Subject: Robot arm for our arc welding cells

Hello,

We build arc welding cells and sell them to makers of steel furniture and vehicle parts. We want a floor-mounted six-axis robot arm that we can fit into these cells as our own standard. We expect to take 200 a year. It should sit in the middle of the market on price: our customers compare quotes, but they also run two shifts.

The arm carries a 6 kg torch or gripper, whose centre of mass may lie 100 mm in front of the flange and 100 mm off its axis, and a 10 kg wire feeder near the elbow. It must reach at least 1,500 mm from its vertical axis to the wrist's centre, and work all the way round with no dead sector. We need 120°/s on the three main axes, 240°/s on the wrist axes, and ±0.1 mm repeatability.

Tools fit ISO 9409-1-50-4-M6. Our floor plates have three M16 anchors, 120° apart on a 405 mm circle. Our control cabinet holds the drives, takes 400 V and 3.8 kW at most, and has two size 10B plugs. The tool also needs 6 bar air near the elbow, from a 6 mm hose at the base.

The cells are dusty and full of spatter, so IP54 please. If power fails, the arm must hold its pose. If control fails at full speed, the three main axes must still be stopped mechanically. Fitters will lean on whatever sticks out, with 200 N, and must be able to change any motor with the arm on its base.

It should weigh under 300 kg and ship assembled on a 1,200 × 800 mm pallet, under 1.8 m tall.

You have your own machining, welding, sheet-metal and assembly shops, and foundries, forges, moulders, gear cutters and catalogue houses to call on.

Regards,
Purchasing and cell design

---

**What hangs on each joint**

The worst case is the arm stretched out level. I estimate 26 kg for the upper arm with the elbow drive, 15.5 kg for the elbow housing, 24 kg for the forearm with its motors and 2.2 kg for the moving wrist. About the shoulder, 26 × 0.30 + (15.5 + 10) × 0.62 + 24 × 0.75 + 2.2 × 1.42 + 6 × 1.57 comes to 54 kg·m, or 530 N·m. The elbow sees about 105 N·m. At the wrist, the tool's centre lies up to 215 mm from the bend axis, which with the wrist's own weight makes 14 N·m. About the flange's axis it is 6 N·m.

I put the shoulder 280 mm out from the vertical axis, then 615 mm of upper arm and 760 mm of forearm: 1,655 mm to the wrist's centre. With the shoulder on the vertical axis, the two links would have to make up those 280 mm, and the forearm and tool would hang further from the shoulder's motor. The offset also lets the upper arm lean back over the column and the forearm fold down behind it, which is how the arm gets onto its pallet.

**Keeping weight off the end**

The easy place for the two wrist motors is beside the wrist. They weigh 3.35 kg each, and there they would sit some 0.9 m further forward: 2 × 3.35 × 9.81 × 0.9 = 59 N·m more on the shoulder. I put them behind the elbow, where they balance part of the forearm, and pay with two 770 mm shafts. For the same reason the elbow's motor rides low on the upper arm, 165 mm from the shoulder, and drives through a toothed belt.

Base and turret are sand-cast iron, since their weight stays near the floor. Upper arm, elbow housing and forearm are sand castings in A356. At 200 a year patterns are worth having and die-casting tools are not. Casting asks for draft, even walls, and stock where reducers and bearings sit. The wrist halves are investment cast, because their walls are small and curved. Most shafts are turned, flat covers are laser-cut, and the cable hood is moulded in ABS.

**Drives without play at 1.7 m**

A planetary gearhead with one arc minute of play would let the stretched flange wander by 1,745 × 0.00029 = 0.5 mm. The three main axes therefore get strain wave units with their own crossed roller bearings.

- Waist and shoulder: a 6.8 N·m motor through 120:1 at 0.75 efficiency gives 612 N·m; I rate it at 600, against 530 at the shoulder. The waist lifts nothing. With about 87 kg·m² stretched out and loaded, 600 N·m reaches 140°/s in 0.35 s, leaving the rotor out.
- The waist's bearing allows 2,180 N·m of tilt. I estimate 850 at rest and 1,750 at the shoulder's peak torque, so I take the size 58 unit there and a size 50 at the shoulder.
- Elbow: 1.5:1 in the belt and 100:1 in a size 32 unit. The gearing limits it to 175 N·m, against 105.

The forearm's roll is different. The wrist shafts run 51 mm from its axis, so a hollow strain wave unit would need a clear bore of about 121 mm inside a housing of Ø178, which leaves 28 mm all round for teeth and bearing. Three spur stages, 67:1, beside the axis leave the middle free. They give 60 N·m, against 14. Their weakness is play: 0.04 mm in the last mesh, at 84.75 mm radius, is 0.1 mm at a tool 215 mm out. The ring gear is therefore split, and its front half is turned until that mesh has no play, then clamped.

Bend and flange use bought hypoid sets, 60:1 and 45:1, good for 25 and 15 N·m. Bending also turns the flange's drive. With both at 240°/s and opposed, that motor runs at (40 + 40) × 45 = 3,600 rpm of its 4,500. At their own top speeds, 300 and 500°/s, it would need 6,000, so the settings I supply for the controller hold it to 4,500, and slow bend and flange when both are asked for at once.

**A full turn that still ends at a stop**

A fixed stop can't give a full turn: the dog alone takes up 20°. Instead, the dog in the column trails a loose steel ring, which swings 30° each way before its tab meets a polyurethane buffer. That puts the stop at ±183°. The stretched and loaded arm carries ½ × 87 × 2.44² = 260 J, and I expect a buffer to give about 22 mm at 28 kN. At 120 mm radius that is 3.4 kN·m, or 5.5 kN of shear on each anchor. These forces are too low: rotor and wave generator come on top, and a motor still driving adds 1,400 × 0.022 / 0.12 = 257 J. Shoulder and elbow have a buffer for each direction, just beyond their working range.

Every motor has a spring brake. The shoulder's holds 9 × 120 = 1,080 N·m even before friction helps.

**Six cables and a hose past turning joints**

The motor cables and the air hose are wrapped into one Ø33 bundle, which rolls round the pedestal inside the column, on an aluminium liner. A bundle up the centre would only twist, but the waist's motor and reducer fill that space. Two cables branch off to the waist and shoulder motors. The rest leave through the hood, run in a channel on the upper arm, where the elbow's motor takes one, and loop to a bracket at the elbow. The bracket's plate is 12 mm thick and 44 wide. With 200 N on the far rim of its eye, 126 mm from the thick part, it sees 200 × 126 / 1,056 = 24 MPa. Its foot, 44 × 7 mm and 224 mm from that rim, sees up to 200 × 224 / 359 = 125 MPa; 6061-T6 yields at about 275.

The wrist motors turn with the forearm, so their cables become flat bands that roll in a drum behind them. The air ends in a self-closing coupling on the elbow housing. The two base sockets are alike, so coding pins keep the plugs from being swapped.

**Building it, and getting back in**

The base gets its buffers, stop ring and cable shelf first. The turret, with its reducer and liner, is lowered on and screwed from below. Shoulder drive, upper arm and elbow housing follow. The roll gears go in together, already in mesh, then the forearm; the split gear is set through a side opening before that is closed. The wrist is shimmed on the bench and bolted on. The three motors behind the elbow, the cable drum and the rest of the harness come last; its loop in the column has to go in with the turret.

The waist motor lifts off with its adapter and leaves the reducer's screws alone. The wrist motors come out after the cable drum and its core. A shoulder or elbow motor carries the brake, so the arm must be slung from a hoist first, or it could fall on the fitter; the service manual puts this first in the steps for both motors. Slung by the forearm and stretched out level, it pulls less than 530 / 0.615 = 860 N, which any workshop hoist can hold. The three motors behind the elbow hold the torch, which must come off before they do. Each main reducer has a nipple and a drain plug, and the plug comes out before grease goes in.

**Against the brief**

- Payload and feeder: met on torque at every axis; the shoulder is tightest, 530 of 600 N·m.
- Reach: met, 1,655 mm. All-round work: met, ±180°.
- Speed: met, 140°/s on the main axes and 270°/s or more on each wrist axis, with the limit above when bend and flange run together.
- Repeatability: to be tested. The long wrist shafts twist a little under load. The roll's other two meshes leave 0.07 mm of play at a tool 215 mm out, and the mitre gears 0.02 / 18 × 100 = 0.11 mm at one 100 mm off the flange's axis. All this and the hypoid sets' play must be added up before release, and the mitre gears shimmed closer if it is too much.
- Tool flange, anchors, plugs and air: met, with four M6 on 50 mm, three Ø17 holes on 405 mm, two size 10B sockets and a 6 mm hose right through.
- Power: to be tested on a welding cycle. The motors' ratings add up to 6.6 kW, so the settings I supply for the controller also keep them from peaking together.
- IP54: not met as drawn. Forearm and wrist have lip seals, and cable holes have slit grommets, but the column has an open gap at its foot, the sleeve that leads into it through the hood is open where cables leave it, and the cable drum is open at its notch, round its core and through the core's bore. All of these must be sealed before release, at the price of some drag on waist and roll: running seals, with turned tracks for them, have to be worked out for the column's foot and the core, and slit seals round the cables for the other openings; then it can be tested. Spatter can also burn the ABS hood and the plastic sleeve, which need a shield or a tougher material.
- Holding without power: met, with a brake on every motor: 1,080 N·m against 530 at the shoulder, 2 × 150 = 300 against 105 at the elbow, and at least 2 × 45 = 90 against 14 at the wrist.
- Mechanical stops: buffers on the main three axes, to be tested, but the stops of shoulder and waist aren't safe as drawn. At the shoulder I expect 8.2° of overrun in a crash of 155 J, and the elbow's motor clears the stop ledge for only 9.3°; the fully loaded arm, falling backward, may bring more. Such a crash also puts 28 kN × 0.1 m = 2.8 kN·m of tilt on the waist's bearing, above the 2,180 N·m it allows, so the service manual asks for a check of that bearing afterwards. The waist's own stop tilts it harder: the dog takes at least 3.4 kN·m / 0.154 m = 22 kN, 0.285 m below the bearing, which makes 6.3 kN·m. Before release, the shoulder's buffers and the room beside the ledge must be worked out anew for that fall at full speed with the shoulder's motor still driving, to keep the elbow's motor clear, which may cost some range; the waist's buffers, dog and anchoring and the elbow's buffers need the same sum; and the waist needs a bearing whose static rating covers both crashes.
- Leaning: met at the hose bracket; hood, cable drum with its guide, and plugs to be tested.
- Motor changes: met with the arm on its base, provided it is slung before a shoulder or elbow motor comes off.
- Mass: to be weighed. My budget is 210 kg, but the links add up to nearer 240; both are under 300.
- Pallet: met, about 830 × 615 mm and 1,590 mm tall, folded, or some 1,740 mm with a pallet under it.
- Two shifts: not shown. The life of reducers, gears, belt and rolling cables has to be worked out for such use.
- Price: not costed; that must be done, and compared with mid-market arms, before release.

One casting risk and one moulding risk remain. The feeder's pad on the elbow housing is fed from far off and could hide a void, and the hood is up to 4 mm thick in its corners and may show sink marks. A feeder could tear out of a hollow pad, so my order to the foundry calls for a riser or chill there, and for an X-ray of the first castings before release. The other changes I ask for before release aren't in the model yet: it still has the open gaps, the unshielded hood and sleeve, the unsafe shoulder and waist stops and the underrated waist bearing.

design.py (build123d, millimetres) builds the pieces and their assembly, and ends with product, the parts list, where each made piece names the folder of its shop programs. Its other words: bodies: what moves as one, the first standing still; joins: how the copies of a body hold; joints: a tree, each at 0 in the pose drawn; stops: copies that meet at the end of a range; couples: gears, screws, belts and cables; followers: pushed along until they touch; cables: drawn only; order: each copy with the way it comes from, and how far; show: about six seconds of the product at work; stands: false if it is held, hung or bolted down; mounted: what a wall, door or bench holds; yearly: how many are made in a year; spec: the ratings, loads, sizes and flows of such a product; drives: what moves each axis; tools: tool points with their payload; tolerances: datums, sizes and fits that matter, by piece. Part 1 of 5:

FILE: design.py
import math
from collections import namedtuple
from functools import cache

from build123d import *


# ---------------------------------------------------------------- axes
SHOULDER_X, SHOULDER_Z = 280, 710
ARM_LENGTH, FOREARM_LENGTH, FLANGE_REACH = 615, 760, 90
ARM_LEAN, ELBOW_FOLD, WRIST_BEND = 33, 121, 22
WAIST_RANGE, SHOULDER_BACK, SHOULDER_FORWARD = 180, 70, 145
ARM = Pos(SHOULDER_X, 0, SHOULDER_Z) * Rot(0, -90 - ARM_LEAN, 0)  # x runs along each link, y along its hinge
FORE = ARM * Pos(ARM_LENGTH, 0, 0) * Rot(0, -ELBOW_FOLD, 0)
WRIST = FORE * Pos(FOREARM_LENGTH, 0, 0)
SWING = WRIST * Rot(0, -WRIST_BEND, 0)

# ---------------------------------------------------------------- fits and standard parts
PLAY = 0.04  # taken off the diameter of a pilot
PRESS = 0.04  # added to the diameter of a pressed seat
SEAT = 0.01  # added to the diameter of a journal and taken off that of a bearing's housing; twice on the forearm's large bearings
LEAD_IN = 0.5
FOOT_CHAMFER = 1  # wide enough to follow the cast outline all round
SHIM = 0.5  # as drawn; each shim is picked at assembly from 0.2 to 0.8, in steps of 0.02
TOOLING_D = 8  # holes that hold a casting on the mill; they are plugged afterwards
DRAFT = 1.5
PITCH = {3: 0.5, 4: 0.7, 5: 0.8, 6: 1, 8: 1.25, 10: 1.5, 12: 1.75, 14: 2}
CLEAR = {3: 3.4, 4: 4.5, 5: 5.5, 6: 6.6, 8: 9, 10: 11, 14: 15.5}
CAP_HEAD = {3: 5.5, 4: 7, 5: 8.5, 6: 10, 8: 13, 10: 16, 12: 18, 14: 21}  # ISO 4762
BUTTON_HEAD = {3: 5.7, 4: 7.6, 5: 9.5, 6: 10.5}  # ISO 7380
KEY = {4: (4, 2.5, 1.8), 5: (5, 3, 2.3), 6: (6, 3.5, 2.8), 8: (7, 4, 3.3)}  # DIN 6885: height, depth in shaft, depth in hub

Bearing = namedtuple("Bearing", "bore outside width")
B6901, B6902, B6004 = Bearing(12, 24, 6), Bearing(15, 28, 7), Bearing(20, 42, 12)
B3202, B61826, B61828 = Bearing(15, 35, 16), Bearing(130, 165, 18), Bearing(140, 175, 18)
B6701, B7001, B7004 = Bearing(12, 18, 4), Bearing(12, 28, 8), Bearing(20, 42, 12)

Motor = namedtuple("Motor", "side length flange neck pilot circle bolt shaft shaft_length key")
BIG_MOTOR = Motor(116, 210, 13, 42, 110, 130, 8, 19, 40, 6)
SMALL_MOTOR = Motor(88, 158, 9, 40, 80, 100, 6, 11, 23, 4)
ELBOW_MOTOR = SMALL_MOTOR._replace(length=190)
TAIL_HOLES = 26  # four M5 on a square in each motor's tail

# Strain wave units with crossed roller output bearing; z runs from the output face to the input
Reducer = namedtuple("Reducer", "flange flange_from flange_to body pilot length output race recess circle bolt out_circle out_bolt dowel bore key ratio")
SIZE58 = Reducer(196, 50, 68, 240, 156, 114, 195, 30, 60, 174, 8, 84, 14, 50, 19, 6, 120)  # 2800 rpm at full speed, of 3000 allowed on grease; its large bearing allows 2180 Nm of tilt; the arm asks 850 at rest and 1750 at the shoulder's peak
SIZE50 = Reducer(190, 55, 71, 158, 135, 90, 120, 33, 60, 174, 8, 84, 14, 50, 19, 6, 120)  # 2800 rpm of 3500
SIZE32 = Reducer(138, 36, 48, 113, 90, 62, 80, 21.6, 26, 125, 6, 55, 10, 34, 14, 5, 100)
SPIGOT = 4  # how far a link's pilot enters the output flange
# Each unit's grease room has an outlet beyond the teeth, whose plug is out while the nipple is fed. The plugs go in with thread sealant,
# and the joint faces of the units, the adapter and the waist's motor take flange sealant
DRAIN_PLUG, DRAIN_SUNK, DRAIN_RUN_OUT = (8, 8), 1, 2  # thread and length, how far it lies under the surface, and the tap's lead beyond it
WAIST_DRAIN, SHOULDER_DRAIN, ELBOW_DRAIN = (60, 68), (60, -23, 43), (270, -170, 55)  # angle and radius; angle, y and depth
# Diamond pins clock a piece beside its pilot or its round dowel; their collar lies in a counterbore, shut in by that piece
DIAMOND_PIN = (6, 16, 1, 4.4)  # diameter, length, and the head's lands and width between its reliefs
PIN_COLLAR, PIN_SEAT = (9, 1.8), (10, 2)

# ---------------------------------------------------------------- base and turret
FOOT_R, FOOT_H, BASE_R, BASE_H, BASE_DECK, BASE_WALL, STOUT_WALL = 176, 44, 168, 140, 160, 10, 12
LUG_CIRCLE, LUG_R, LUG_H, LUG_ANGLES = 405, 26, 36, (60, 180, 300)
BOX_HALF, BOX_TOP_X, BOX_END_X = 138, 205, 286
PEDESTAL_R, PEDESTAL_TIP, PEDESTAL_TOP, PEDESTAL_PLATE, PEDESTAL_FLOOR = 86, 72, 457, 25, 20
PANEL, PANEL_WINDOW = (244, 112, 5), (214, 84)  # connector plate
GASKET, GASKET_SPACER = 6, (5.3, 8, 4)  # the spacers let the foam be squeezed by a third
SOCKETS, SOCKET_CUTOUT, SOCKET_HOLES = [(30, 0), (85, 0)], (36, 66), (32, 83)  # size 10B bulkhead housings
INSERT_FACE, INSERT_HOLES, CODING_PIN = 14, (27, 57), (4, 10, 3, 5)  # the insert and its four screws; diameter, length and stud of the pins that stand in for two of them
BOARD, BOARD_HOLES, BOARD_RISE, BOARD_MIDDLE = (100, 64, 1.6), (90, 54), 10, (-50, 0)
BRAKE_OUTPUTS, BRAKE_ROW, BRAKE_INPUT = range(-30, 31, 12), 20, (0, -24)  # plugs on the board
COLUMN_R, COLUMN_WALL, COLUMN_FOOT, COLUMN_TOP, DECK = 173, 8, 144, 540, 548
BEAD_R, BEAD_H = 184, 20
GUARD_Z, GUARD_H, GUARD_T = 174, 298, 4  # liner on which the cable loop slides
WRAP_D, LOOP_TOP, LOOP_START, LOOP_END = 33, 452, 40, 45  # the cable loop: its upper leg's height, and the angles at which base and turret hold it
LOOP_CLIP, LOOP_CLIP_FOOT = (26, 15, 3), 2  # from the screw to the cables' middle, width, and wall with its rubber
SHELF_Z, SHELF_R, SHELF_T, SHELF_SCREW_R, SHELF_POSTS, POST_R = 214, 149, 4, 114, (LOOP_START, 315), 10  # the loop's lower leg lies on a shelf over the stop
WAIST_DOG, WAIST_DOG_TURN, WAIST_DOG_Z = (149, 20, 40), 355, 164  # inner radius, degrees and height of the dog in the column
STOP_RING, STOP_RING_Z, STOP_TAB = (173, 193, 25), 176, (159, 34)  # the dog trails this ring by its tab (radius, degrees), so that the stop lies beyond half a turn each way
WAIST_BUFFER, WAIST_BUFFER_R, WAIST_OVERRUN = (45, 66, 10, 16), 120, 3
COLUMN_PAD, COLUMN_PAD_AT = (36, 34, 4), (-17, 177)
CABLE_HOLE = 32  # passes a motor's plug
ADAPTER_R, WAIST_MOTOR_Z, WAIST_MOTOR_TURN = 100, 580, 240
RECESS_R, RECESS_SHIFT = 106, 28
DRUM_R, DRUM_RIGHT, DRUM_LEFT, CHEEK_Y = 108, -96, 125, -128
SHOULDER_FACE, SHOULDER_MOTOR_Y = -102, 75  # output face of the shoulder reducer, and flange of its motor
SHOULDER_COUPLING = (36, 64)
SHOULDER_PORT, WAIST_PORT = (0, 45), (227, 114)  # grease ports: angle and height, angle and radius
SHOULDER_BUFFER, SHOULDER_OVERRUN = (32, 34, 8, 10), 1.5
STOP_R, STOP_Y, STOP_FLANKS, STOP_LEDGE = 100, -115, (20, -20), (36, 38, 16)  # the buffers meet the flanks of a block on the upper arm; the ledges lie low and short, so that the elbow's motor passes while a buffer gives
STOP_BLOCK_X = 96  # the block's middle, along the arm
OUTLET, OUTLET_AT, OUTLET_TILT, OUTLET_Y = (116, 84), (155, 566), 28, -188
HOOD_H, HOOD_WALL, SLEEVE_D = 84, 3, 50
HOOD_CORNER, EAR_ROOT = 1.5, 1.2  # radii of its inside corners; the second clears the screw's head
HATCH, HATCH_AT, HATCH_TURN = (76, 40, 2), (-133, 22, 556), 80

# ---------------------------------------------------------------- upper arm
HUB_R, HUB_OUT, HUB_FLOOR, HUB_ROOM_R = 85, -212, -126, 66
ARM_IN, ARM_PARTING, ARM_OUT, ARM_WALL = -135, -165, -303, 8
ARM_ROWS = [(20, 80), (120, 73), (220, 64), (340, 55), (470, 53), (590, 60)]  # along the arm, half width
CHANNEL_HALF, CHANNEL_FLOOR, CHANNEL_FROM, CHANNEL_TO = 36, -232, 108, 394
ELBOW_R, ELBOW_IN, ELBOW_OUT, ELBOW_FACE = 78, -112, -240, -110
ELBOW_FORWARD, ELBOW_STOP_R = 150, 114  # degrees forward from straight, and the reach of the lug that the buffers meet
ELBOW_BUFFER, ELBOW_OVERRUN = (20, 20, 6, 8), 2  # diameter, length and stud
DOG_X, DOG_Y, DOG_HALF, DOG_ROOT = 98, -122, 12, 25  # it carries the buffers on the elbow housing: half its thickness under them, and all of it where its draft starts
BELT_PITCH, BELT_WIDTH, BELT_Y, PULLEY_TEETH = 5, 15, -200, (24, 36)  # HTD 1050-5M
ELBOW_MOTOR_X, ELBOW_MOTOR_Y = 165.1, -189
SLIDE, SLIDE_SCREWS, SLIDE_SHIFT, SLIDE_ROOM = (124, 90, 8), (106, 72), 2, (3, 24)  # the motor's plate slides, 4 to slacken the belt and 2 to tension it
ECCENTRIC_D, ECCENTRIC_THROW = 20, 3  # pushes the slide
SLIDE_TONGUE = (19, 67)  # covers the belt's way beside the eccentric
ELBOW_BEARING_Y = -177

# ---------------------------------------------------------------- elbow housing, roll drive, forearm
HOUSING_R, HOUSING_BACK, HOUSING_FRONT, HOUSING_WALL, COLLAR_R = 98, -60, 135, 9, 103
HOUSING_PAD, ELBOW_WALL = 104, 11
COVER_BACK, COVER_STEP, ROLL_MOTOR_X, POCKET_HALF, POCKET_FLANGE = -82, -92, -120, 48, 10
Gear = namedtuple("Gear", "module teeth start end")  # start and end along the forearm
RING_GEAR, SLOW_PINION = Gear(1.5, 113, -45, -29), Gear(1.5, 19, -46, -28)
FAST_PINION, INPUT_PINION, WHEEL = Gear(1, 17, -47, -16), Gear(1, 17, -59.5, -46.5), Gear(1, 57, 0, 12)
BACKLASH, WHEEL_BORE = 0.02, 14  # off each gear; the flanks are ground after hardening
# The ring gear's front half lies in the stack that the motor ring's screws clamp. With the gear cover on and those screws eased, it is levered round
# through the housing's side opening until the last mesh has no play; its wide keyway leaves room for that
RING_SPLIT, SPLIT_KEYWAY, SPLIT_TURN = -37, 9, 0.02
SLOW_Z = -RING_GEAR.module * (RING_GEAR.teeth + SLOW_PINION.teeth) / 2
FAST_Z = SLOW_Z - (WHEEL.teeth + FAST_PINION.teeth) / 2
INPUT_Z = FAST_Z - (WHEEL.teeth + INPUT_PINION.teeth) / 2
REAR_JOURNAL, FRONT_JOURNAL, INPUT_JOURNAL = -67, -15, -45  # where the small bearings start
FRONT_BEARING_X, SEAL_D = 103, 150
FOREARM_BACK, FOREARM_TIP, FOREARM_HALF, FOREARM_CROWN, FOREARM_SHOULDER, FOREARM_WALL = -88, 660, 59, 58, 41, 6.5
SHAFT_Y, SHAFT_Z, LOBE_R = -44, 26, 25  # the two wrist shafts lie diagonally opposite
SHAFT_R = math.hypot(SHAFT_Y, SHAFT_Z)
BOLT_Y, BOLT_Z, BOLT_SEAT, BOLT_POCKET = -44, -32, 648, (72, 29, 7)
RING_R, WRIST_MOTOR_X = 106, -133
CABLE_DRUM_X, CABLE_DRUM_H, CABLE_DRUM_WALL, DRUM_FLAT = -294, 38, 7, 102
FLAT_CABLE = 3  # thickness of the two bands, 30 wide, that roll in the drum
COUPLING, DRIVE_SHAFT_FROM, DRIVE_SHAFT_TO, END_GAP = (18, 40), -109.5, 660.5, 1
STEADY_X, STEADY_WEB, STEADY_FLOOR = 446, 10, 439  # a bearing here lifts the wrist shafts' first whirl to 6000 rpm
STEADY_RING = (11, 13, 1)  # one on each side holds that bearing on its shaft, which so pushes it home in the warmed forearm
EYE_AT, EYE_R, BRACKET_T = (-83, -290, 1081), 38, 12

# ---------------------------------------------------------------- wrist
CHEEK_R, CHEEK_IN, CHEEK_OUT, DOME_TOP, WRIST_HALF = 50, 28, 58, 64, 70
WRIST_BACK, FORK_ROOT, FORK_HALF = FOREARM_TIP - FOREARM_LENGTH, -78, 48
NOSE_R, NOSE_END, SWING_HALF, NOSE_FLAT, FLAT_END, NECK_END = 33, 84, 27, 30, 70, 36
CROWN_R, CROWN_TIP, BEND_RATIO, FLANGE_RATIO = 42, 36.8, 60, 45  # hypoid sets
PINION_BEARINGS = (-52, -75)  # 40 degree bearings, back to back
MITRE, MITRE_FRONT, MITRE_BACK = Gear(2, 18, 0, 7.5), 13, 31
MITRE_PIN, MITRE_PIN_AT = (5, 22), 26  # through the soft hub, so that the rim under the teeth stays whole
DOME_BEARING, FLANGE_BEARINGS = 40, (38, 55)  # the flange runs in a preloaded pair, back to back
SPINDLE_NUT, RETAINER_D, RETAINER_X, FLANGE_SEAL = (20, 32, 6), 62, 72, 4  # KM4; the ring that clamps the pair and carries the seal
FLANGE_D, FLANGE_RECESS, FLANGE_CIRCLE = 63, 31.5, 50  # ISO 9409-1-50-4-M6
SPINDLE_HEAD, SPINDLE_PILOT, SPINDLE_CIRCLE = 32, 8, 20  # the tool flange is screwed and dowelled to its shaft


# ---------------------------------------------------------------- sketches and features
def level(z):
    return Plane.XY.offset(z)


def side(y):
    """Sketch coordinates are x and z; the normal points to the robot's right."""
    return Plane.XZ.offset(-y)


def across(x):
    """Sketch coordinates are y and z; the normal points along the link."""
    return Plane.YZ.offset(x)


def polar(r, angle, about=(0, 0)):
    return about[0] + r * math.cos(math.radians(angle)), about[1] + r * math.sin(math.radians(angle))


def circle_of(d, count, first=0, about=(0, 0)):
    return [polar(d / 2, first + k * 360 / count, about) for k in range(count)]


def corners(w, h, about=(0, 0)):
    return [(about[0] + i * w / 2, about[1] + j * h / 2) for i, j in ((1, 1), (-1, 1), (-1, -1), (1, -1))]


def radial(r, angle, y, about=(0, 0)):
    """Faces outward on a drum whose axis runs along y."""
    (x, z), (u, w) = polar(r, angle, about), polar(1, angle)
    return Plane((x, y, z), (0, 1, 0), (u, 0, w))


def spots(plane, points=((0, 0),), back=False):
    """Places on a plane, with z out of the metal; back: the metal lies on the normal's side."""
    return [Plane(plane.from_local_coords(p), plane.x_dir, -plane.z_dir if back else plane.z_dir).location for p in points]


def spot(plane, point=(0, 0), back=False):
    return spots(plane, [point], back)[0]


def outline(points):
    """A closed figure. A third number rounds its corner, or chamfers it if negative."""
    with BuildSketch(mode=Mode.PRIVATE) as figure:
        area = sum(a[0] * b[1] - b[0] * a[1] for a, b in zip(points, [*points[1:], points[0]]))
        Polygon(*[p[:2] for p in (points if area > 0 else points[::-1])], align=None)
        for x, y, size in (p for p in points if len(p) > 2 and p[2]):
            corner = figure.vertices().sort_by_distance((x, y, 0))[0]
            fillet(corner, size) if size > 0 else chamfer(corner, -size)
    return figure.sketch


def oblong(w, h, r=0, about=(0, 0)):
    return outline([(*p, r) for p in corners(w, h, about)])


def discs(*circles):
    """Circles (x, y, r) merged into one figure."""
    with BuildSketch(mode=Mode.PRIVATE) as figure:
        for x, y, r in circles:
            with Locations((x, y)):
                Circle(r)
    return figure.sketch


def slot(length, width, about=(0, 0), turn=0):
    with BuildSketch(mode=Mode.PRIVATE) as figure:
        with Locations(about):
            SlotOverall(length, width, rotation=turn)
    return figure.sketch


def turned(profile, place=Plane.XY, mode=Mode.ADD):
    """Revolves a profile of (r, z) about the z of a place."""
    plane = place if isinstance(place, Plane) else Plane(place)
    revolve(Plane(plane.origin, plane.x_dir, -plane.y_dir) * outline(profile), Axis(plane.origin, plane.z_dir), mode=mode)


def tube(inner, outer, start, end, edge=0):
    """The profile of a ring or, with inner 0, of a disc."""
    hole = -edge if inner else 0
    return [(inner, start, hole), (outer, start, -edge), (outer, end, -edge), (inner, end, hole)]


def pad(sketch, plane, height, draft=0, edge=0, mode=Mode.ADD):
    """Extrudes a sketch along the plane's normal, or against it if height is negative; edge rounds the far end."""
    way = plane.z_dir * math.copysign(1, height)
    with BuildPart(mode=Mode.PRIVATE) as feature:
        for face in (plane * sketch).faces():
            extrude(face if face.normal_at().dot(way) > 0 else -face, abs(height), taper=draft)
        if edge:
            fillet(feature.faces().sort_by(Axis(plane.origin, way))[-1].edges(), edge)
    add(feature.part, mode=mode)


def cut(sketch, plane, height, draft=0, edge=0):
    pad(sketch, plane, height, draft, edge, Mode.SUBTRACT)


def blend(radius):
    """Rounds the corners in which the last feature meets the casting."""
    fillet(edges(Select.NEW), radius)


# kind: plain, tap, ream, fit (reamed down to the drill's point), flat (flat bottom) or sink (90 degrees, head is its diameter); head: a counterbore's diameter and depth
Holes = namedtuple("Holes", "places d depth kind through head", defaults=("plain", False, None))
# A stepped bore: (diameter, depth) for each step, with "fit" where it locates a part
Seat = namedtuple("Seat", "place steps")
# A closed keyseat along the z of a shaft, on its +x side
Keyseat = namedtuple("Keyseat", "shaft width start length")


def clear(places, size, depth, head=None):
    return Holes(places, CLEAR[size], depth, "plain", True, head)


def tapped(places, size, depth, through=False):
    return Holes(places, size, depth, "tap", through)


def tap_drill(size):
    return round(size - PITCH[size] + 0.001, 1)


def drill_depth(holes):
    """How deep the full diameter is drilled."""
    return holes.depth + (0 if holes.through else {"tap": 3 * PITCH.get(holes.d, 0), "ream": 1.5}.get(holes.kind, 0))


def drill(*patterns):
    for holes in patterns:
        r, deep = holes.d / 2, drill_depth(holes)
        profile = [(0, 0), (r, 0), (r, -holes.depth)]
        if holes.kind == "sink":
            profile[1:2] = [(holes.head / 2, 0), (r, r - holes.head / 2)]
        elif holes.head:
            profile[1:2] = [(holes.head[0] / 2, 0), (holes.head[0] / 2, -holes.head[1]), (r, -holes.head[1])]
        if deep > holes.depth:
            r = tap_drill(holes.d) / 2 if holes.kind == "tap" else r - 0.1
            profile += [(r, -holes.depth), (r, -deep)]
        profile.append((0, -deep - (0 if holes.through or holes.kind == "flat" else 0.6 * r)))
        with BuildPart(mode=Mode.PRIVATE) as hole:
            turned(profile)
        with Locations(*holes.places):
            add(hole.part, mode=Mode.SUBTRACT)


def bore(*seats):
    for seat in seats:
        profile, top = [(0, 0)], 0
        for d, depth, *fit in seat.steps:
            profile += [(d / 2 + LEAD_IN, -top), (d / 2, -top - LEAD_IN)] if fit else [(d / 2, -top)]
            profile.append((d / 2, -depth))
            top = depth
        turned([*profile, (0, -top)], seat.place, Mode.SUBTRACT)


def key_place(seat):
    """On the keyseat's floor, x along the shaft and z outward."""
    return Plane((seat.shaft / 2 - KEY[seat.width][1], 0, seat.start + seat.length / 2), (0, 0, 1), (1, 0, 0)).location


def keyseats(*seats):
    for seat in seats:
        cut(slot(seat.length, seat.width), Plane(key_place(seat)), KEY[seat.width][0])


def keyway_reach(d, width):
    return d / 2 + KEY[width][2]


def keyway(d, width, start, end, wide=None):
    """Through a hub of bore d, on its +x side; wide: where it is wider than its key."""
    reach = keyway_reach(d, width)
    cut(oblong(reach, wide or width, about=(reach / 2, 0)), level(start), end - start)


def tip_r(gear):
    return gear.module * (gear.teeth + 2) / 2


def gear_teeth(gear):
    """Cuts involute gaps of 20 degrees into a blank; the first gap lies on +x."""
    pitch, involute = gear.module * gear.teeth / 2, lambda angle: math.tan(angle) - angle
    base, root, tip = pitch * math.cos(math.radians(20)), pitch - 1.25 * gear.module, tip_r(gear) + 0.1
    half = (math.pi * gear.module / 4 + BACKLASH / 2) / pitch - involute(math.radians(20))
    flank = lambda r, way: polar(r, way * math.degrees(half + involute(math.acos(min(base / r, 1)))))
    low = max(base, root)
    with BuildSketch(mode=Mode.PRIVATE) as gap:
        with BuildLine():
            for way in (1, -1):
                ThreePointArc(flank(low, way), flank((low + tip) / 2, way), flank(tip, way))
                if low > root:
                    Line(flank(root, way), flank(low, way))
            Line(flank(root, 1), flank(root, -1))
            Polyline(flank(tip, 1), (tip + 1, 0), flank(tip, -1))
        make_face()
    with BuildPart(mode=Mode.PRIVATE) as cutter:
        pad(gap.sketch, level(gear.start), gear.end - gear.start)
    with PolarLocations(0, gear.teeth):
        add(cutter.part, mode=Mode.SUBTRACT)


def motor_holes(motor, about=(0, 0)):
    return circle_of(motor.circle, 4, 45, about)


def flange_holes(unit, about=(0, 0)):
    return circle_of(unit.circle, 12, 15, about)


def output_holes(unit, about=(0, 0)):
    return circle_of(unit.out_circle, 8, 22.5, about)


def output_dowel(unit, plane, back=False):
    """For the diamond pin that clocks a link on its reducer's output flange; x points away from the pilot."""
    return Holes(spots(plane, [(unit.dowel, 0)], back), DIAMOND_PIN[0], 9, "ream")


def upright(r, angle, z):
    """Faces outward on a drum whose axis runs along z."""
    return Plane((*polar(r, angle), z), (0, 0, 1), (*polar(1, angle), 0)).location


def gauge_seats(*places):
    """One on each side of a joint; the zeroing gauge's two pins enter them in the transport pose."""
    return Holes(places, 4, 4, "fit")


def drain(place, depth, through=False):
    """The way out of a grease room, and the thread for its plug, which tightens in the run-out."""
    size, length = DRAIN_PLUG
    return Holes([place], tap_drill(size), depth, "plain", through), tapped([place], size, length + DRAIN_SUNK + DRAIN_RUN_OUT)


def plate(figure, thickness, *patterns):
    """A flat piece on z = 0, with its holes."""
    with BuildPart() as sheet:
        pad(figure, Plane.XY, thickness)
        drill(*patterns)
    return sheet.part


# ---------------------------------------------------------------- base
SLOPE = Plane(((BOX_TOP_X + BOX_END_X) / 2, 0, (BASE_H + FOOT_H) / 2), (0, 1, 0), (BASE_H - FOOT_H, 0, BOX_END_X - BOX_TOP_X))
LUGS = [polar(LUG_CIRCLE / 2, angle) for angle in LUG_ANGLES]
PANEL_SCREWS = [*corners(230, 98), (0, 49), (0, -49)]
FLOOR_HOLES = Holes(spots(level(LUG_H), LUGS), 17, LUG_H, "plain", True, (34, 2))  # for M16 anchors
BASE_DRAINS = Holes(spots(level(BASE_DECK), circle_of(256, 8, 20)), TOOLING_D, PEDESTAL_FLOOR, "plain", True)  # also hold the casting on the mill
PEDESTAL_HOLES = clear(spots(level(PEDESTAL_TOP), output_holes(SIZE58)), SIZE58.out_bolt, PEDESTAL_PLATE)
PEDESTAL_SPOTS = Holes(spots(level(PEDESTAL_TOP - PEDESTAL_PLATE), output_holes(SIZE58), back=True), 24, 2, "flat")
PEDESTAL_DOWEL = output_dowel(SIZE58, level(PEDESTAL_TOP))._replace(head=PIN_SEAT)
BASE_GAUGE = gauge_seats(upright(BASE_R - 1, 100, 120))
EARTH_BOSS = (85, 78, 8)  # under the deck, faced bare
EARTH_SPOT = Holes(spots(level(BASE_DECK - PEDESTAL_FLOOR - 4), [EARTH_BOSS[:2]], back=True), 18, 1, "flat")
BASE_EARTH_TAP = tapped([EARTH_SPOT.places[0] * Pos(0, 0, -EARTH_SPOT.depth)], 5, 13)
TAB_TURN, STOP_SWING = WAIST_DOG_TURN - 180, WAIST_OVERRUN + (WAIST_DOG[1] + STOP_TAB[1]) / 2  # the ring's middle place, and its free travel each way
BUFFER_TURN, BUFFER_RISE, ABUTMENT_DRAFT = 30, STOP_RING_Z + STOP_RING[2] / 2 - BASE_DECK, 1  # from the middle of the tab to that of the buffer that it touches
ABUTMENTS = [(Rot(0, 0, TAB_TURN + way * (STOP_SWING + BUFFER_TURN)), way) for way in (1, -1)]
WAIST_BUFFER_TAPS = tapped([turn * Pos(WAIST_BUFFER_R, way * WAIST_BUFFER[1] / 2, BASE_DECK + BUFFER_RISE) * Rot(way * (90 - ABUTMENT_DRAFT), 0, 0) for turn, way in ABUTMENTS],
                           WAIST_BUFFER[2], WAIST_BUFFER[3] + 3)
SHELF_ANGLES = [*SHELF_POSTS, *[TAB_TURN + way * (STOP_SWING + BUFFER_TURN + 28) for way in (1, -1)]]
SHELF_SCREWS = [polar(SHELF_SCREW_R, angle) for angle in SHELF_ANGLES]
SHELF_TAPS = tapped(spots(level(SHELF_Z), SHELF_SCREWS), 6, 14)
PANEL_TAPS = tapped(spots(SLOPE, PANEL_SCREWS), 5, 7)
AIR_TAP = tapped(spots(level(BASE_H), [(188, -85)]), 12, BASE_WALL + 3, True)
BASE_CABLE_HOLE = (126, 0, 22)  # passes a plug beside the other cables
BOX_ROOM = (BOX_END_X - 110, 2 * (BOX_HALF - BASE_WALL), 10, (BOX_END_X / 2 + 43, 0))


@cache
def base_lugs():
    with BuildSketch(mode=Mode.PRIVATE) as lugs:
        add(slot(90, 2 * LUG_R, (45 - LUG_R - LUG_CIRCLE / 2, 0)))
        for way in (1, -1):
            x, y = LUGS[0]
            add(outline([(-25, way * (FOOT_R - 6)), (x + 30, way * (y + 33), LUG_R), (x + 45, way * 130), (-25, way * 130)]))
    return lugs.sketch


@cache
def base_body():
    with BuildPart() as body:
        pad(discs((0, 0, FOOT_R)), Plane.XY, FOOT_H, 2, 7)
        pad(oblong(BOX_END_X + 6, 2 * BOX_HALF + 24, 12, ((BOX_END_X + 6) / 2, 0)), Plane.XY, FOOT_H - 1, 2, 7)
        blend(8)
        for lug in base_lugs().faces():
            pad(lug, Plane.XY, LUG_H, 2, 4)
            blend(8)
        inner = COLUMN_R - COLUMN_WALL - 8
        turned([(0, 0), (BASE_R + 1, 0), (BASE_R - 2, BASE_H - 1, 3), (inner, BASE_H - 1, 3), (inner - 1, BASE_DECK, 4),
                (STOP_RING[1] / 2 - 1, BASE_DECK, 2), (STOP_RING[1] / 2 - 1.5, STOP_RING_Z, 2), (PEDESTAL_R - 0.5, STOP_RING_Z), (PEDESTAL_TIP, PEDESTAL_TOP), (0, PEDESTAL_TOP)])
        blend(8)
        with BuildPart(mode=Mode.PRIVATE) as box:
            pad(oblong(BOX_END_X, 2 * BOX_HALF, 10, (BOX_END_X / 2, 0)), Plane.XY, BASE_H, DRAFT, 6)
            split(bisect_by=SLOPE, keep=Keep.BOTTOM)
        add(box.part)
        blend(3)
        root = BASE_DECK - 1
        face = WAIST_BUFFER[1] / 2 - (BUFFER_RISE + 1) * math.tan(math.radians(ABUTMENT_DRAFT))
        for turn, way in ABUTMENTS:  # for the waist's buffers, each tied to the pedestal under the stop ring
            pad(turn * outline([(x, way * y, r) for x, y, r in ((96, face, 3), (142, face, 3), (123, 77, 8), (82, 63, 8))]), level(root), SHELF_Z - root, ABUTMENT_DRAFT)
            blend(3)
            pad(turn * outline([(x, way * y) for x, y in ((82, 36), (104, 38), (88, 60), (74, 53))]), level(BASE_DECK), STOP_RING_Z - BASE_DECK - 3, DRAFT)
        pad(discs(*[(*at, POST_R) for at in SHELF_SCREWS[:len(SHELF_POSTS)]]), level(root), SHELF_Z - root, ABUTMENT_DRAFT)
        blend(3)
    return body.part


@cache
def base_room():
    with BuildPart() as room:
        under = BASE_DECK - PEDESTAL_FLOOR
        turned([(0, -1), (BASE_R - BASE_WALL, -1), (BASE_R - BASE_WALL - 2, BASE_H - 24, 10), (142, under, 6), (PEDESTAL_R - STOUT_WALL, under, 10),
                (PEDESTAL_TIP + 1 - STOUT_WALL, PEDESTAL_TOP - PEDESTAL_PLATE, 6), (0, PEDESTAL_TOP - PEDESTAL_PLATE)])
        with BuildPart(mode=Mode.PRIVATE) as box:
            pad(oblong(*BOX_ROOM), level(-1), BASE_H - BASE_WALL, DRAFT, 6)
            split(bisect_by=SLOPE.offset(-STOUT_WALL), keep=Keep.BOTTOM)
        add(box.part)
        pad(oblong(*PANEL_WINDOW, 8), SLOPE, -STOUT_WALL - 8)
        pad(discs(BASE_CABLE_HOLE), level(BASE_DECK), -45)
        cut(discs(EARTH_BOSS), level(under), -4)
    return room.part


def make_base():
    with BuildPart() as base:
        add(base_body())
        chamfer(base.faces().sort_by(Axis.Z)[0].edges(), FOOT_CHAMFER)
        add(base_room(), mode=Mode.SUBTRACT)
        turned([(0, 0), ((SIZE58.recess - PLAY) / 2, 0), ((SIZE58.recess - PLAY) / 2, SPIGOT, -LEAD_IN), (0, SPIGOT)], level(PEDESTAL_TOP))
        drill(FLOOR_HOLES, BASE_DRAINS, PEDESTAL_HOLES, PEDESTAL_SPOTS, PEDESTAL_DOWEL, PANEL_TAPS, AIR_TAP, EARTH_SPOT, BASE_EARTH_TAP, WAIST_BUFFER_TAPS, SHELF_TAPS, BASE_GAUGE)
    return base.part


def sector(inner, outer, middle, degrees):
    with BuildSketch(mode=Mode.PRIVATE) as figure:
        Circle(outer)
        add(outline([(0, 0), *[polar(2 * outer, middle + way * degrees / 2) for way in (-1, 1)]]), mode=Mode.INTERSECT)
        Circle(inner, mode=Mode.SUBTRACT)
    return figure.sketch


def make_stop_ring():  # it turns about the waist's axis, so dog and tab meet flat and stay 10 deep in each other however far the buffer gives
    (inner, outer, thickness), (reach, degrees) = STOP_RING, STOP_TAB
    flank = WAIST_BUFFER[1] / 2 + thickness / 2 * math.tan(math.radians(ABUTMENT_DRAFT))
    seat = lambda r, way: polar(r, way * (BUFFER_TURN - math.degrees(math.asin(flank / r))))  # lies flat on the buffer
    knee = flank / math.sin(math.radians(BUFFER_TURN - degrees / 2))
    with BuildSketch(mode=Mode.PRIVATE) as figure:
        add(outline([(0, 0), seat(inner / 2, -1), seat(knee, -1), *[polar(2 * reach, way * degrees / 2) for way in (-1, 1)], seat(knee, 1), seat(inner / 2, 1)]))
        Circle(reach, mode=Mode.INTERSECT)
        Circle(outer / 2)
        fillet([v for v in figure.vertices() if v.X > 0 and v.Y and abs(math.hypot(v.X, v.Y) - outer / 2) < 0.01], 3)
        Circle(inner / 2, mode=Mode.SUBTRACT)
    return plate(figure.sketch, thickness)


GUARD_R = COLUMN_R - COLUMN_WALL
SHELF_HOLES = clear(spots(level(SHELF_T), SHELF_SCREWS), 6, SHELF_T)
KEEPER_TAPS = tapped(spots(level(SHELF_T), circle_of(STOP_RING[1] - 7, 3, TAB_TURN)), 6, SHELF_T, True)  # these screws end 1 over the stop ring, and keep it down


def make_loop_shelf():  # the cables come up through its notch, and the dog goes down through it as the turret is set on
    with BuildPart() as shelf:
        turned(tube(PEDESTAL_R, SHELF_R, 0, SHELF_T))
        cut(sector(BASE_CABLE_HOLE[0] - BASE_CABLE_HOLE[2], GUARD_R, WAIST_DOG_TURN + 8, WAIST_DOG[1] + 24), Plane.XY, SHELF_T)
        fillet(shelf.edges(Select.LAST).filter_by(Axis.Z), 8)
        drill(SHELF_HOLES, KEEPER_TAPS)
    return shelf.part


PANEL_HOLES = clear(spots(level(PANEL[2]), PANEL_SCREWS), 5, PANEL[2])
SOCKET_TAPS = tapped(spots(level(PANEL[2]), [p for at in SOCKETS for p in corners(*SOCKET_HOLES, at)]), 4, PANEL[2], True)
BOARD_TAPS = tapped(spots(level(PANEL[2]), corners(*BOARD_HOLES, BOARD_MIDDLE)), 3, PANEL[2], True)
EARTH_TAP = tapped(spots(level(PANEL[2]), [(-50, -37)]), 5, PANEL[2], True)


def make_connector_plate():
    with BuildPart() as panel:
        pad(oblong(*PANEL[:2], 5), Plane.XY, PANEL[2])
        for at in SOCKETS:
            cut(oblong(*SOCKET_CUTOUT, 2, at), Plane.XY, PANEL[2])
        drill(PANEL_HOLES, SOCKET_TAPS, BOARD_TAPS, EARTH_TAP)
    return panel.part


def make_plate_gasket():  # at its free thickness
    with BuildPart() as gasket:
        pad(oblong(PANEL[0] - 1, PANEL[1] - 1, 5), Plane.XY, GASKET)
        cut(oblong(*PANEL_WINDOW, 8), Plane.XY, GASKET)
        drill(Holes(spots(level(GASKET), PANEL_SCREWS), GASKET_SPACER[1], GASKET, "plain", True))
    return gasket.part


def make_brake_board():
    return plate(oblong(*BOARD[:2]), BOARD[2], Holes(spots(level(BOARD[2]), corners(*BOARD_HOLES)), 3.2, BOARD[2], "plain", True))


# ---------------------------------------------------------------- turret
SHOULDER = (SHOULDER_X, SHOULDER_Z)
WEB = [(-45, 527), (178, 710), SHOULDER, polar(DRUM_R - 2, -50, SHOULDER), (158, 484), (-45, 484)]
STOP_TURNS = (90 + SHOULDER_BACK + SHOULDER_OVERRUN, 90 - SHOULDER_FORWARD - SHOULDER_OVERRUN)  # where the upper arm points as it meets each buffer


def at_stop(n, along, behind):
    """Measured along the upper arm as it meets a buffer, and from that buffer's foot into the ledge."""
    return polar(STOP_FLANKS[n] + (1, -1)[n] * (SHOULDER_BUFFER[1] + behind), STOP_TURNS[n] + 90, polar(along, STOP_TURNS[n], SHOULDER))


CHEEK = [WEB[0], at_stop(0, 114, 8), at_stop(0, 70, 8), at_stop(1, 60, 6), at_stop(1, 114, 6), *WEB[-2:]]  # it runs out under both ledges
RIB = [(-112, 530), (225, 826, 25), (285, 812), SHOULDER, (150, 530)]
OUTLET_FACE = Plane(spot(side(OUTLET_Y), OUTLET_AT) * Rot(0, 0, OUTLET_TILT))
OUTLET_WINDOW, HOOD_SCREWS = (78, 50, 14), corners(94, 62)[1:]
HATCH_FACE = Plane(HATCH_AT, (*polar(1, HATCH_TURN), 0))
HATCH_SCREWS = [(-30, 0), (30, 0)]
WAIST_FLANGE_Z, ADAPTER_Z = PEDESTAL_TOP + SIZE58.flange_to, DECK - 2  # the deck lies on the reducer, and the motor's adapter on the deck
SHOULDER_FLANGE_Y = SHOULDER_FACE + SIZE50.flange_to
SHOULDER_BEARING_Y = SHOULDER_FACE + SIZE50.length
REDUCER_ROOM_R = SIZE50.flange / 2 + 3
WAIST_SEAT = Seat(spot(level(DECK)), [(2 * ADAPTER_R + 2, DECK - ADAPTER_Z), (SIZE58.pilot, DECK - WAIST_FLANGE_Z, "fit")])
WAIST_FACE = (SIZE58.flange + 4, WAIST_FLANGE_Z - 3, WAIST_FLANGE_Z)  # under the deck: diameter, as cast and as faced
WAIST_HOLES = clear(spots(level(ADAPTER_Z), flange_holes(SIZE58)), SIZE58.bolt, ADAPTER_Z - WAIST_FLANGE_Z)
ADAPTER_SCREWS = circle_of(SIZE58.circle, 6)
WAIST_TAPS = tapped(spots(level(ADAPTER_Z), ADAPTER_SCREWS), 8, ADAPTER_Z - WAIST_FLANGE_Z, True)
SHOULDER_FLOOR = SHOULDER_FLANGE_Y - 3
SHOULDER_SEAT = Seat(spot(side(SHOULDER_FLOOR), SHOULDER), [(SIZE50.flange + 2, 3), (SIZE50.pilot, 11, "fit"), (B6004.outside - SEAT, SHOULDER_BEARING_Y + B6004.width - SHOULDER_FLOOR, "fit"), (37, 39)])
SHOULDER_CLIP = (44.5, SHOULDER_BEARING_Y - 1.85, SHOULDER_BEARING_Y)  # groove for a DIN 472 ring
SHOULDER_TAPS = tapped(spots(side(SHOULDER_FLANGE_Y), flange_holes(SIZE50, SHOULDER)), SIZE50.bolt, 17)
MOTOR_FLOOR, MOTOR_WALL = SHOULDER_MOTOR_Y + 3, 25
SHOULDER_MOTOR_SEAT = Seat(spot(side(MOTOR_FLOOR), SHOULDER, back=True), [(170, 3), (BIG_MOTOR.pilot, MOTOR_WALL, "fit")])
SHOULDER_MOTOR_TAPS = tapped(spots(side(SHOULDER_MOTOR_Y), motor_holes(BIG_MOTOR, SHOULDER), back=True), BIG_MOTOR.bolt, 14)
HOOD_TAPS = tapped(spots(OUTLET_FACE, HOOD_SCREWS), 5, 10)
HATCH_TAPS = tapped(spots(HATCH_FACE, HATCH_SCREWS), 5, 10)
TURRET_TOOLING = Holes(spots(level(COLUMN_TOP), [(-25, 152), (-60, -140), (-140, -60)]), TOOLING_D, 16, "plain", True)
DECK_CABLE_AT = (-105, 89)
SIDE_CABLE_HOLE = Holes(spots(side(114), [(209, 572)], back=True), CABLE_HOLE, 14, "plain", True)
NIPPLE_TAP = tapped(spots(level(DECK), [polar(*WAIST_PORT[::-1])]), 6, 8)
GREASE_WAY = Holes(NIPPLE_TAP.places, 4.5, 26, "plain", True)  # for the nipple's tail
SHOULDER_NIPPLE_TAP = tapped([radial(DRUM_R - 1, SHOULDER_PORT[0], SHOULDER_FACE + SHOULDER_PORT[1], SHOULDER).location], 6, 9.5, True)
SHOULDER_DRAIN_WAY, SHOULDER_DRAIN_TAP = drain(radial(DRUM_R, *SHOULDER_DRAIN[:2], SHOULDER).location, SHOULDER_DRAIN[2])
GUARD_ANGLES = range(15, 360, 40)
GUARD_HOLES = clear([upright(COLUMN_R, a, GUARD_Z) for a in GUARD_ANGLES], 4, COLUMN_WALL + 0.5)
LOOP_CLIP_RISE = WRAP_D / 2 + LOOP_CLIP[2] - 0.3
LOOP_SEAT = LOOP_TOP - LOOP_CLIP_RISE
LOOP_SCREWS = (LOOP_SEAT - 38, LOOP_SEAT - 14)
LOOP_HOLES = clear([upright(COLUMN_R, LOOP_END, z) for z in LOOP_SCREWS], 5, COLUMN_WALL + 0.5)
SHOULDER_GAUGE_TURN = 20
TURRET_GAUGES = gauge_seats(upright(BEAD_R, 100, COLUMN_FOOT + 8), radial(DRUM_R - 1.5, SHOULDER_GAUGE_TURN, DRUM_RIGHT + 8, SHOULDER).location)
BUFFER_TAPS = tapped([Plane((x, STOP_Y, z), (0, 1, 0), (u, 0, w)).location for n, turn in enumerate((-90, 90)) for (x, z), (u, w) in [(at_stop(n, STOP_R, 0), polar(1, STOP_TURNS[n] + turn))]],
                     SHOULDER_BUFFER[2], SHOULDER_BUFFER[3] + 2)


def recess(grow=0):
    """The room round the waist motor."""
    return slot(2 * (RECESS_R + grow) + RECESS_SHIFT, 2 * (RECESS_R + grow), (RECESS_SHIFT / 2, 0))


@cache
def turret_body():
    with BuildPart() as body:
        pad(outline(WEB), side(0), -DRUM_RIGHT - 1, 1)
        pad(outline(WEB), side(0), -114, 1, 8)
        pad(outline(CHEEK), side(0), -CHEEK_Y, 1, 4)
        cut(recess(), level(DECK), 300)
        turned([(0, COLUMN_FOOT), (BEAD_R, COLUMN_FOOT, 6), (BEAD_R, COLUMN_FOOT + BEAD_H - 4, 6), (COLUMN_R, COLUMN_FOOT + BEAD_H + 2, 4), (COLUMN_R, COLUMN_TOP, 13),
                (142, COLUMN_TOP, 6), (136, DECK, 4), (0, DECK)])
        fillet(body.edges(Select.NEW).filter_by(lambda edge: abs(edge.center().Y) > 100), 5)
        pad(oblong(OUTLET[0] + 6, OUTLET[1] + 6, 10), OUTLET_FACE.offset(-90), 90, 2)
        blend(3)
        turned([(0, DRUM_RIGHT), (DRUM_R - 2, DRUM_RIGHT, 3), (DRUM_R + 0.5, 0), (DRUM_R - 2.5, DRUM_LEFT, 4), (0, DRUM_LEFT)], spot(side(0), SHOULDER, back=True))
        for seat in BUFFER_TAPS.places:  # the ledges that carry the shoulder's buffers
            pad(oblong(STOP_LEDGE[1], STOP_LEDGE[0], 11, (2, 0)), Plane(seat), -STOP_LEDGE[2], 0, 4)
        with BuildPart(mode=Mode.PRIVATE) as rib:
            pad(outline(RIB), side(100), -20, 0, 5)
            cut(recess(), level(DECK), 300)
        add(rib.part)
        pad(oblong(HATCH[0] + 10, HATCH[1] + 10, 14), HATCH_FACE.offset(-22), 22, 3)
        blend(6)
        pad(slot(76, 42, (-119, 97), 52), level(COLUMN_TOP - 25), 47, 4, 12)
        pad(oblong(*COLUMN_PAD, COLUMN_PAD_AT), side(12 - COLUMN_R), 18, 3, 2)
    return body.part

@cache
def turret_room():
    with BuildPart() as room:
        pad(outline([(40, 520), (176, 698), (300, 680), (330, 627), (155, 494), (40, 494)]), side(104), 189)
        cut(recess(10), level(COLUMN_TOP - 14), 300)
        cut(discs((*SHOULDER, DRUM_R + 2)), side(DRUM_LEFT), 300)
        cut(discs((0, 0, RECESS_R + 6)), level(DECK - 36), 40)
        inside = COLUMN_R - COLUMN_WALL
        turned([(0, COLUMN_FOOT - 1), (inside, COLUMN_FOOT - 1), (inside, COLUMN_TOP - 14, 10), (RECESS_R + 12, COLUMN_TOP - 14, 5), (RECESS_R - 2, WAIST_FACE[1], 5),
                (SIZE58.pilot / 2 - 3, WAIST_FACE[1]), (SIZE58.pilot / 2 - 3, DECK + 1), (0, DECK + 1)])
        reach, degrees, height = WAIST_DOG
        cut(sector(reach, COLUMN_R, WAIST_DOG_TURN, degrees), level(WAIST_DOG_Z), height)
        pad(discs((*DECK_CABLE_AT, CABLE_HOLE / 2)), level(DECK), -26)
        pad(discs((*DECK_CABLE_AT, CABLE_HOLE / 2 + 3.5)), level(DECK), 16)
        pad(oblong(*OUTLET_WINDOW), OUTLET_FACE.offset(1), -115)
    return room.part


@cache
def shoulder_room():
    """Reducer on the right, motor on the left, and between them the coupling and the web that carries the bearing."""
    web, neck, mouth, wall = SHOULDER_FLANGE_Y + 36, 15, BIG_MOTOR.pilot / 2 - 3, MOTOR_FLOOR - MOTOR_WALL
    with BuildPart() as room:
        turned([(0, CHEEK_Y - 6), (REDUCER_ROOM_R, CHEEK_Y - 6), (REDUCER_ROOM_R, SHOULDER_FLOOR), (neck, SHOULDER_FLOOR), (neck, web), (36, web), (48, web - 8, 4), (REDUCER_ROOM_R, web - 8, 8),
                (REDUCER_ROOM_R - 1, wall, 8), (mouth, wall), (mouth, MOTOR_FLOOR), (REDUCER_ROOM_R - 3, MOTOR_FLOOR, 6), (REDUCER_ROOM_R - 2, DRUM_LEFT + 4), (0, DRUM_LEFT + 4)],
               spot(side(0), SHOULDER, back=True))
    return room.part


def make_turret():
    with BuildPart() as turret:
        add(turret_body())
        add([turret_room(), shoulder_room()], mode=Mode.SUBTRACT)
        bore(WAIST_SEAT, SHOULDER_SEAT, SHOULDER_MOTOR_SEAT)
        turned(tube(0, SHOULDER_CLIP[0] / 2, *SHOULDER_CLIP[1:]), spot(side(0), SHOULDER, back=True), Mode.SUBTRACT)
        turned(tube(0, WAIST_FACE[0] / 2, *WAIST_FACE[1:]), mode=Mode.SUBTRACT)
        drill(WAIST_HOLES, WAIST_TAPS, SHOULDER_TAPS, SHOULDER_MOTOR_TAPS, HOOD_TAPS, HATCH_TAPS, TURRET_TOOLING, SIDE_CABLE_HOLE, NIPPLE_TAP, GREASE_WAY, SHOULDER_NIPPLE_TAP,
              SHOULDER_DRAIN_WAY, SHOULDER_DRAIN_TAP, GUARD_HOLES, LOOP_HOLES, BUFFER_TAPS, TURRET_GAUGES)
    return turret.part


GUARD_SPAN, GUARD_FROM = 119, GUARD_Z - 10
GUARD_NOTCH = (WAIST_DOG[1] / 2 + 1, WAIST_DOG[2] + 4)  # degrees and height; leaves room for the dog
GUARD_PLACES = [Rot(0, 0, angle) for angle in GUARD_ANGLES[1::3]]
GUARD_TAPS = tapped([GUARD_PLACES[0].inverse() * place * Pos(0, 0, -COLUMN_WALL) for place in GUARD_HOLES.places[:3]], 4, GUARD_T + 0.2, True)
GUARD_LOOP_HOLES = clear([GUARD_PLACES[0].inverse() * place * Pos(0, 0, -COLUMN_WALL) for place in LOOP_HOLES.places], 5, GUARD_T + 0.2)  # for the loop bracket's screws


def make_cable_guard():  # one of three
    with BuildPart() as guard:
        section = Plane((0, 0, 0), (*polar(1, -GUARD_SPAN / 2), 0), (*polar(1, -GUARD_SPAN / 2 - 90), 0))
        revolve(section * outline(tube(GUARD_R - GUARD_T, GUARD_R, GUARD_FROM, GUARD_FROM + GUARD_H)), Axis.Z, GUARD_SPAN)
        for turn in (0, GUARD_SPAN - GUARD_NOTCH[0]):
            notch = section.rotated((0, 0, turn)) * outline(tube(GUARD_R - GUARD_T - 1, GUARD_R + 1, GUARD_FROM, GUARD_FROM + GUARD_NOTCH[1]))
            revolve(notch, Axis.Z, GUARD_NOTCH[0], mode=Mode.SUBTRACT)
        drill(GUARD_TAPS, GUARD_LOOP_HOLES)
    return guard.part


LOOP_T = 12
LOOP_BACK = math.sqrt((GUARD_R - GUARD_T) ** 2 - (LOOP_T / 2) ** 2)
LOOP_TAPS = tapped([Plane((LOOP_BACK, z, LOOP_T / 2), (0, 1, 0), (1, 0, 0)).location for z in LOOP_SCREWS], 5, 15)
LOOP_CLIP_TAP = tapped([Plane((SHELF_SCREW_R, LOOP_SEAT, LOOP_T / 2), (1, 0, 0), (0, 1, 0)).location], 6, 16)


def loop_outline():
    """x is the radius in the column and y the height."""
    inner, low = SHELF_SCREW_R - 10, LOOP_SCREWS[0] - 9
    return outline([(inner, LOOP_SEAT, 2), (inner, LOOP_SEAT - 26, 4), (LOOP_BACK - 24, low, 4), (LOOP_BACK, low), (LOOP_BACK, LOOP_SEAT)])


def make_loop_bracket():  # carries the clip on the turning end of the cable loop
    return plate(loop_outline(), LOOP_T, LOOP_TAPS, LOOP_CLIP_TAP)


ADAPTER_H = WAIST_MOTOR_Z - ADAPTER_Z
ADAPTER_PILOT = SIZE58.pilot - 0.12  # the wave generator, turned slowly, centres it before the screws are tightened
ADAPTER = [(BIG_MOTOR.pilot / 2, -SPIGOT, -0.5), (ADAPTER_PILOT / 2, -SPIGOT, -LEAD_IN), (ADAPTER_PILOT / 2, 0), (ADAPTER_R, 0, -0.5), (ADAPTER_R, ADAPTER_H - 8, 3),
           (ADAPTER_R - 20, ADAPTER_H - 8), (ADAPTER_R - 21, ADAPTER_H, -1), (BIG_MOTOR.pilot / 2, ADAPTER_H, -LEAD_IN)]
ADAPTER_HOLES = clear(spots(level(ADAPTER_H - 8), ADAPTER_SCREWS), 8, ADAPTER_H - 8, (14, 8))
ADAPTER_POCKETS = Holes(spots(Plane.XY, flange_holes(SIZE58), back=True), 15, 9.5, "flat")  # over the reducer's screws, which stay in when the motor comes off
WAIST_MOTOR = Pos(0, 0, ADAPTER_H) * Rot(0, 0, WAIST_MOTOR_TURN)
ADAPTER_TAPS = tapped(spots(Plane(WAIST_MOTOR), motor_holes(BIG_MOTOR)), BIG_MOTOR.bolt, 14)
WAIST_DRAIN_WAY, WAIST_DRAIN_TAP = drain(spot(level(ADAPTER_H), polar(*WAIST_DRAIN[::-1])), ADAPTER_H + SPIGOT, True)


def make_motor_adapter():
    with BuildPart() as adapter:
        turned(ADAPTER)
        drill(ADAPTER_HOLES, ADAPTER_POCKETS, ADAPTER_TAPS, WAIST_DRAIN_WAY, WAIST_DRAIN_TAP)
    return adapter.part


HATCH_HOLES = clear(spots(level(HATCH[2]), HATCH_SCREWS), 5, HATCH[2])


def hatch_outline():
    return oblong(*HATCH[:2], 10)


def make_deck_plate():
    return plate(hatch_outline(), HATCH[2], HATCH_HOLES)


SPOUT_TURN, SPOUT_LENGTH, SPOUT_BORE, HOOD_FOOT = 43, 68, 43, 4  # the bore passes a plug beside the other cables
SPOUT = Plane((12, 2, 58), z_dir=(*polar(1, SPOUT_TURN), 0))  # level, for the mould's slide
HOOD_HOLES = clear(spots(level(HOOD_FOOT), HOOD_SCREWS), 5, HOOD_FOOT)


@cache
def hood_form(wall=0):
    """The outside or, a wall further in, the inside; a scallop leads down to each screw."""
    with BuildPart() as form:
        loft([oblong(OUTLET[0] - 2 * wall, OUTLET[1] - 2 * wall, 8 - wall), level(HOOD_H - wall) * oblong(76 - 1.5 * wall, 62 - 1.8 * wall, 8 - wall, (12, -2))])
        fillet(form.faces().sort_by(Axis.Z)[-1].edges(), 7 - wall)
        for x, y in HOOD_SCREWS:
            corner = (x + math.copysign(14, x), y + math.copysign(14, y))
            cut(oblong(40 + 2 * wall, 40 + 2 * wall, 6 + wall, corner), level(-1 if wall else HOOD_FOOT), HOOD_H, -1)
            if wall:  # the corners that the scallop makes with the side walls
                fillet(form.edges(Select.NEW).filter_by_position(Axis.Z, 1, HOOD_H), HOOD_CORNER)
            else:  # the root of the screw's ear
                fillet((form.edges(Select.LAST) - form.edges(Select.NEW)).filter_by_position(Axis.Z, HOOD_FOOT - 0.1, HOOD_FOOT + 0.1).sort_by_distance((x, y, HOOD_FOOT))[0], EAR_ROOT)
    return form.part


def make_cable_hood():
    with BuildPart() as hood:
        add(hood_form())
        turned([(0, 0), (SLEEVE_D / 2, 0), (SLEEVE_D / 2 - 0.6, SPOUT_LENGTH), (0, SPOUT_LENGTH)], SPOUT)
        blend(HOOD_CORNER)
        add(hood_form(HOOD_WALL), mode=Mode.SUBTRACT)
        turned([(0, 0), (SPOUT_BORE / 2, 0), (SPOUT_BORE / 2 + 0.6, SPOUT_LENGTH), (0, SPOUT_LENGTH)], SPOUT, Mode.SUBTRACT)
        drill(HOOD_HOLES)
    return hood.part


SHOULDER_SHAFT_FROM, SHOULDER_SHAFT_END = SHOULDER_BEARING_Y - 35.5, SHOULDER_MOTOR_Y - BIG_MOTOR.shaft_length - 2
SHOULDER_COLLAR, COUPLING_SEAT = SHOULDER_MOTOR_Y - 4 - SHOULDER_COUPLING[1], BIG_MOTOR.shaft + SEAT
SHOULDER_SHAFT = [(0, SHOULDER_SHAFT_FROM), ((SIZE50.bore - PLAY) / 2, SHOULDER_SHAFT_FROM, -1), ((SIZE50.bore - PLAY) / 2, SHOULDER_BEARING_Y),
                  ((B6004.bore + SEAT) / 2, SHOULDER_BEARING_Y + 0.5), ((B6004.bore + SEAT) / 2, SHOULDER_BEARING_Y + B6004.width), (12.5, SHOULDER_BEARING_Y + B6004.width, -0.5),
                  (12.5, SHOULDER_COLLAR, -0.5), (COUPLING_SEAT / 2, SHOULDER_COLLAR), (COUPLING_SEAT / 2, SHOULDER_SHAFT_END, -1), (0, SHOULDER_SHAFT_END)]
SHOULDER_KEYS = [Keyseat(SIZE50.bore, 6, start, 20) for start in (SHOULDER_BEARING_Y - 29, SHOULDER_SHAFT_END - 23)]
SHOULDER_SHAFT_TAP = tapped(spots(level(SHOULDER_SHAFT_FROM), back=True), 6, 16)
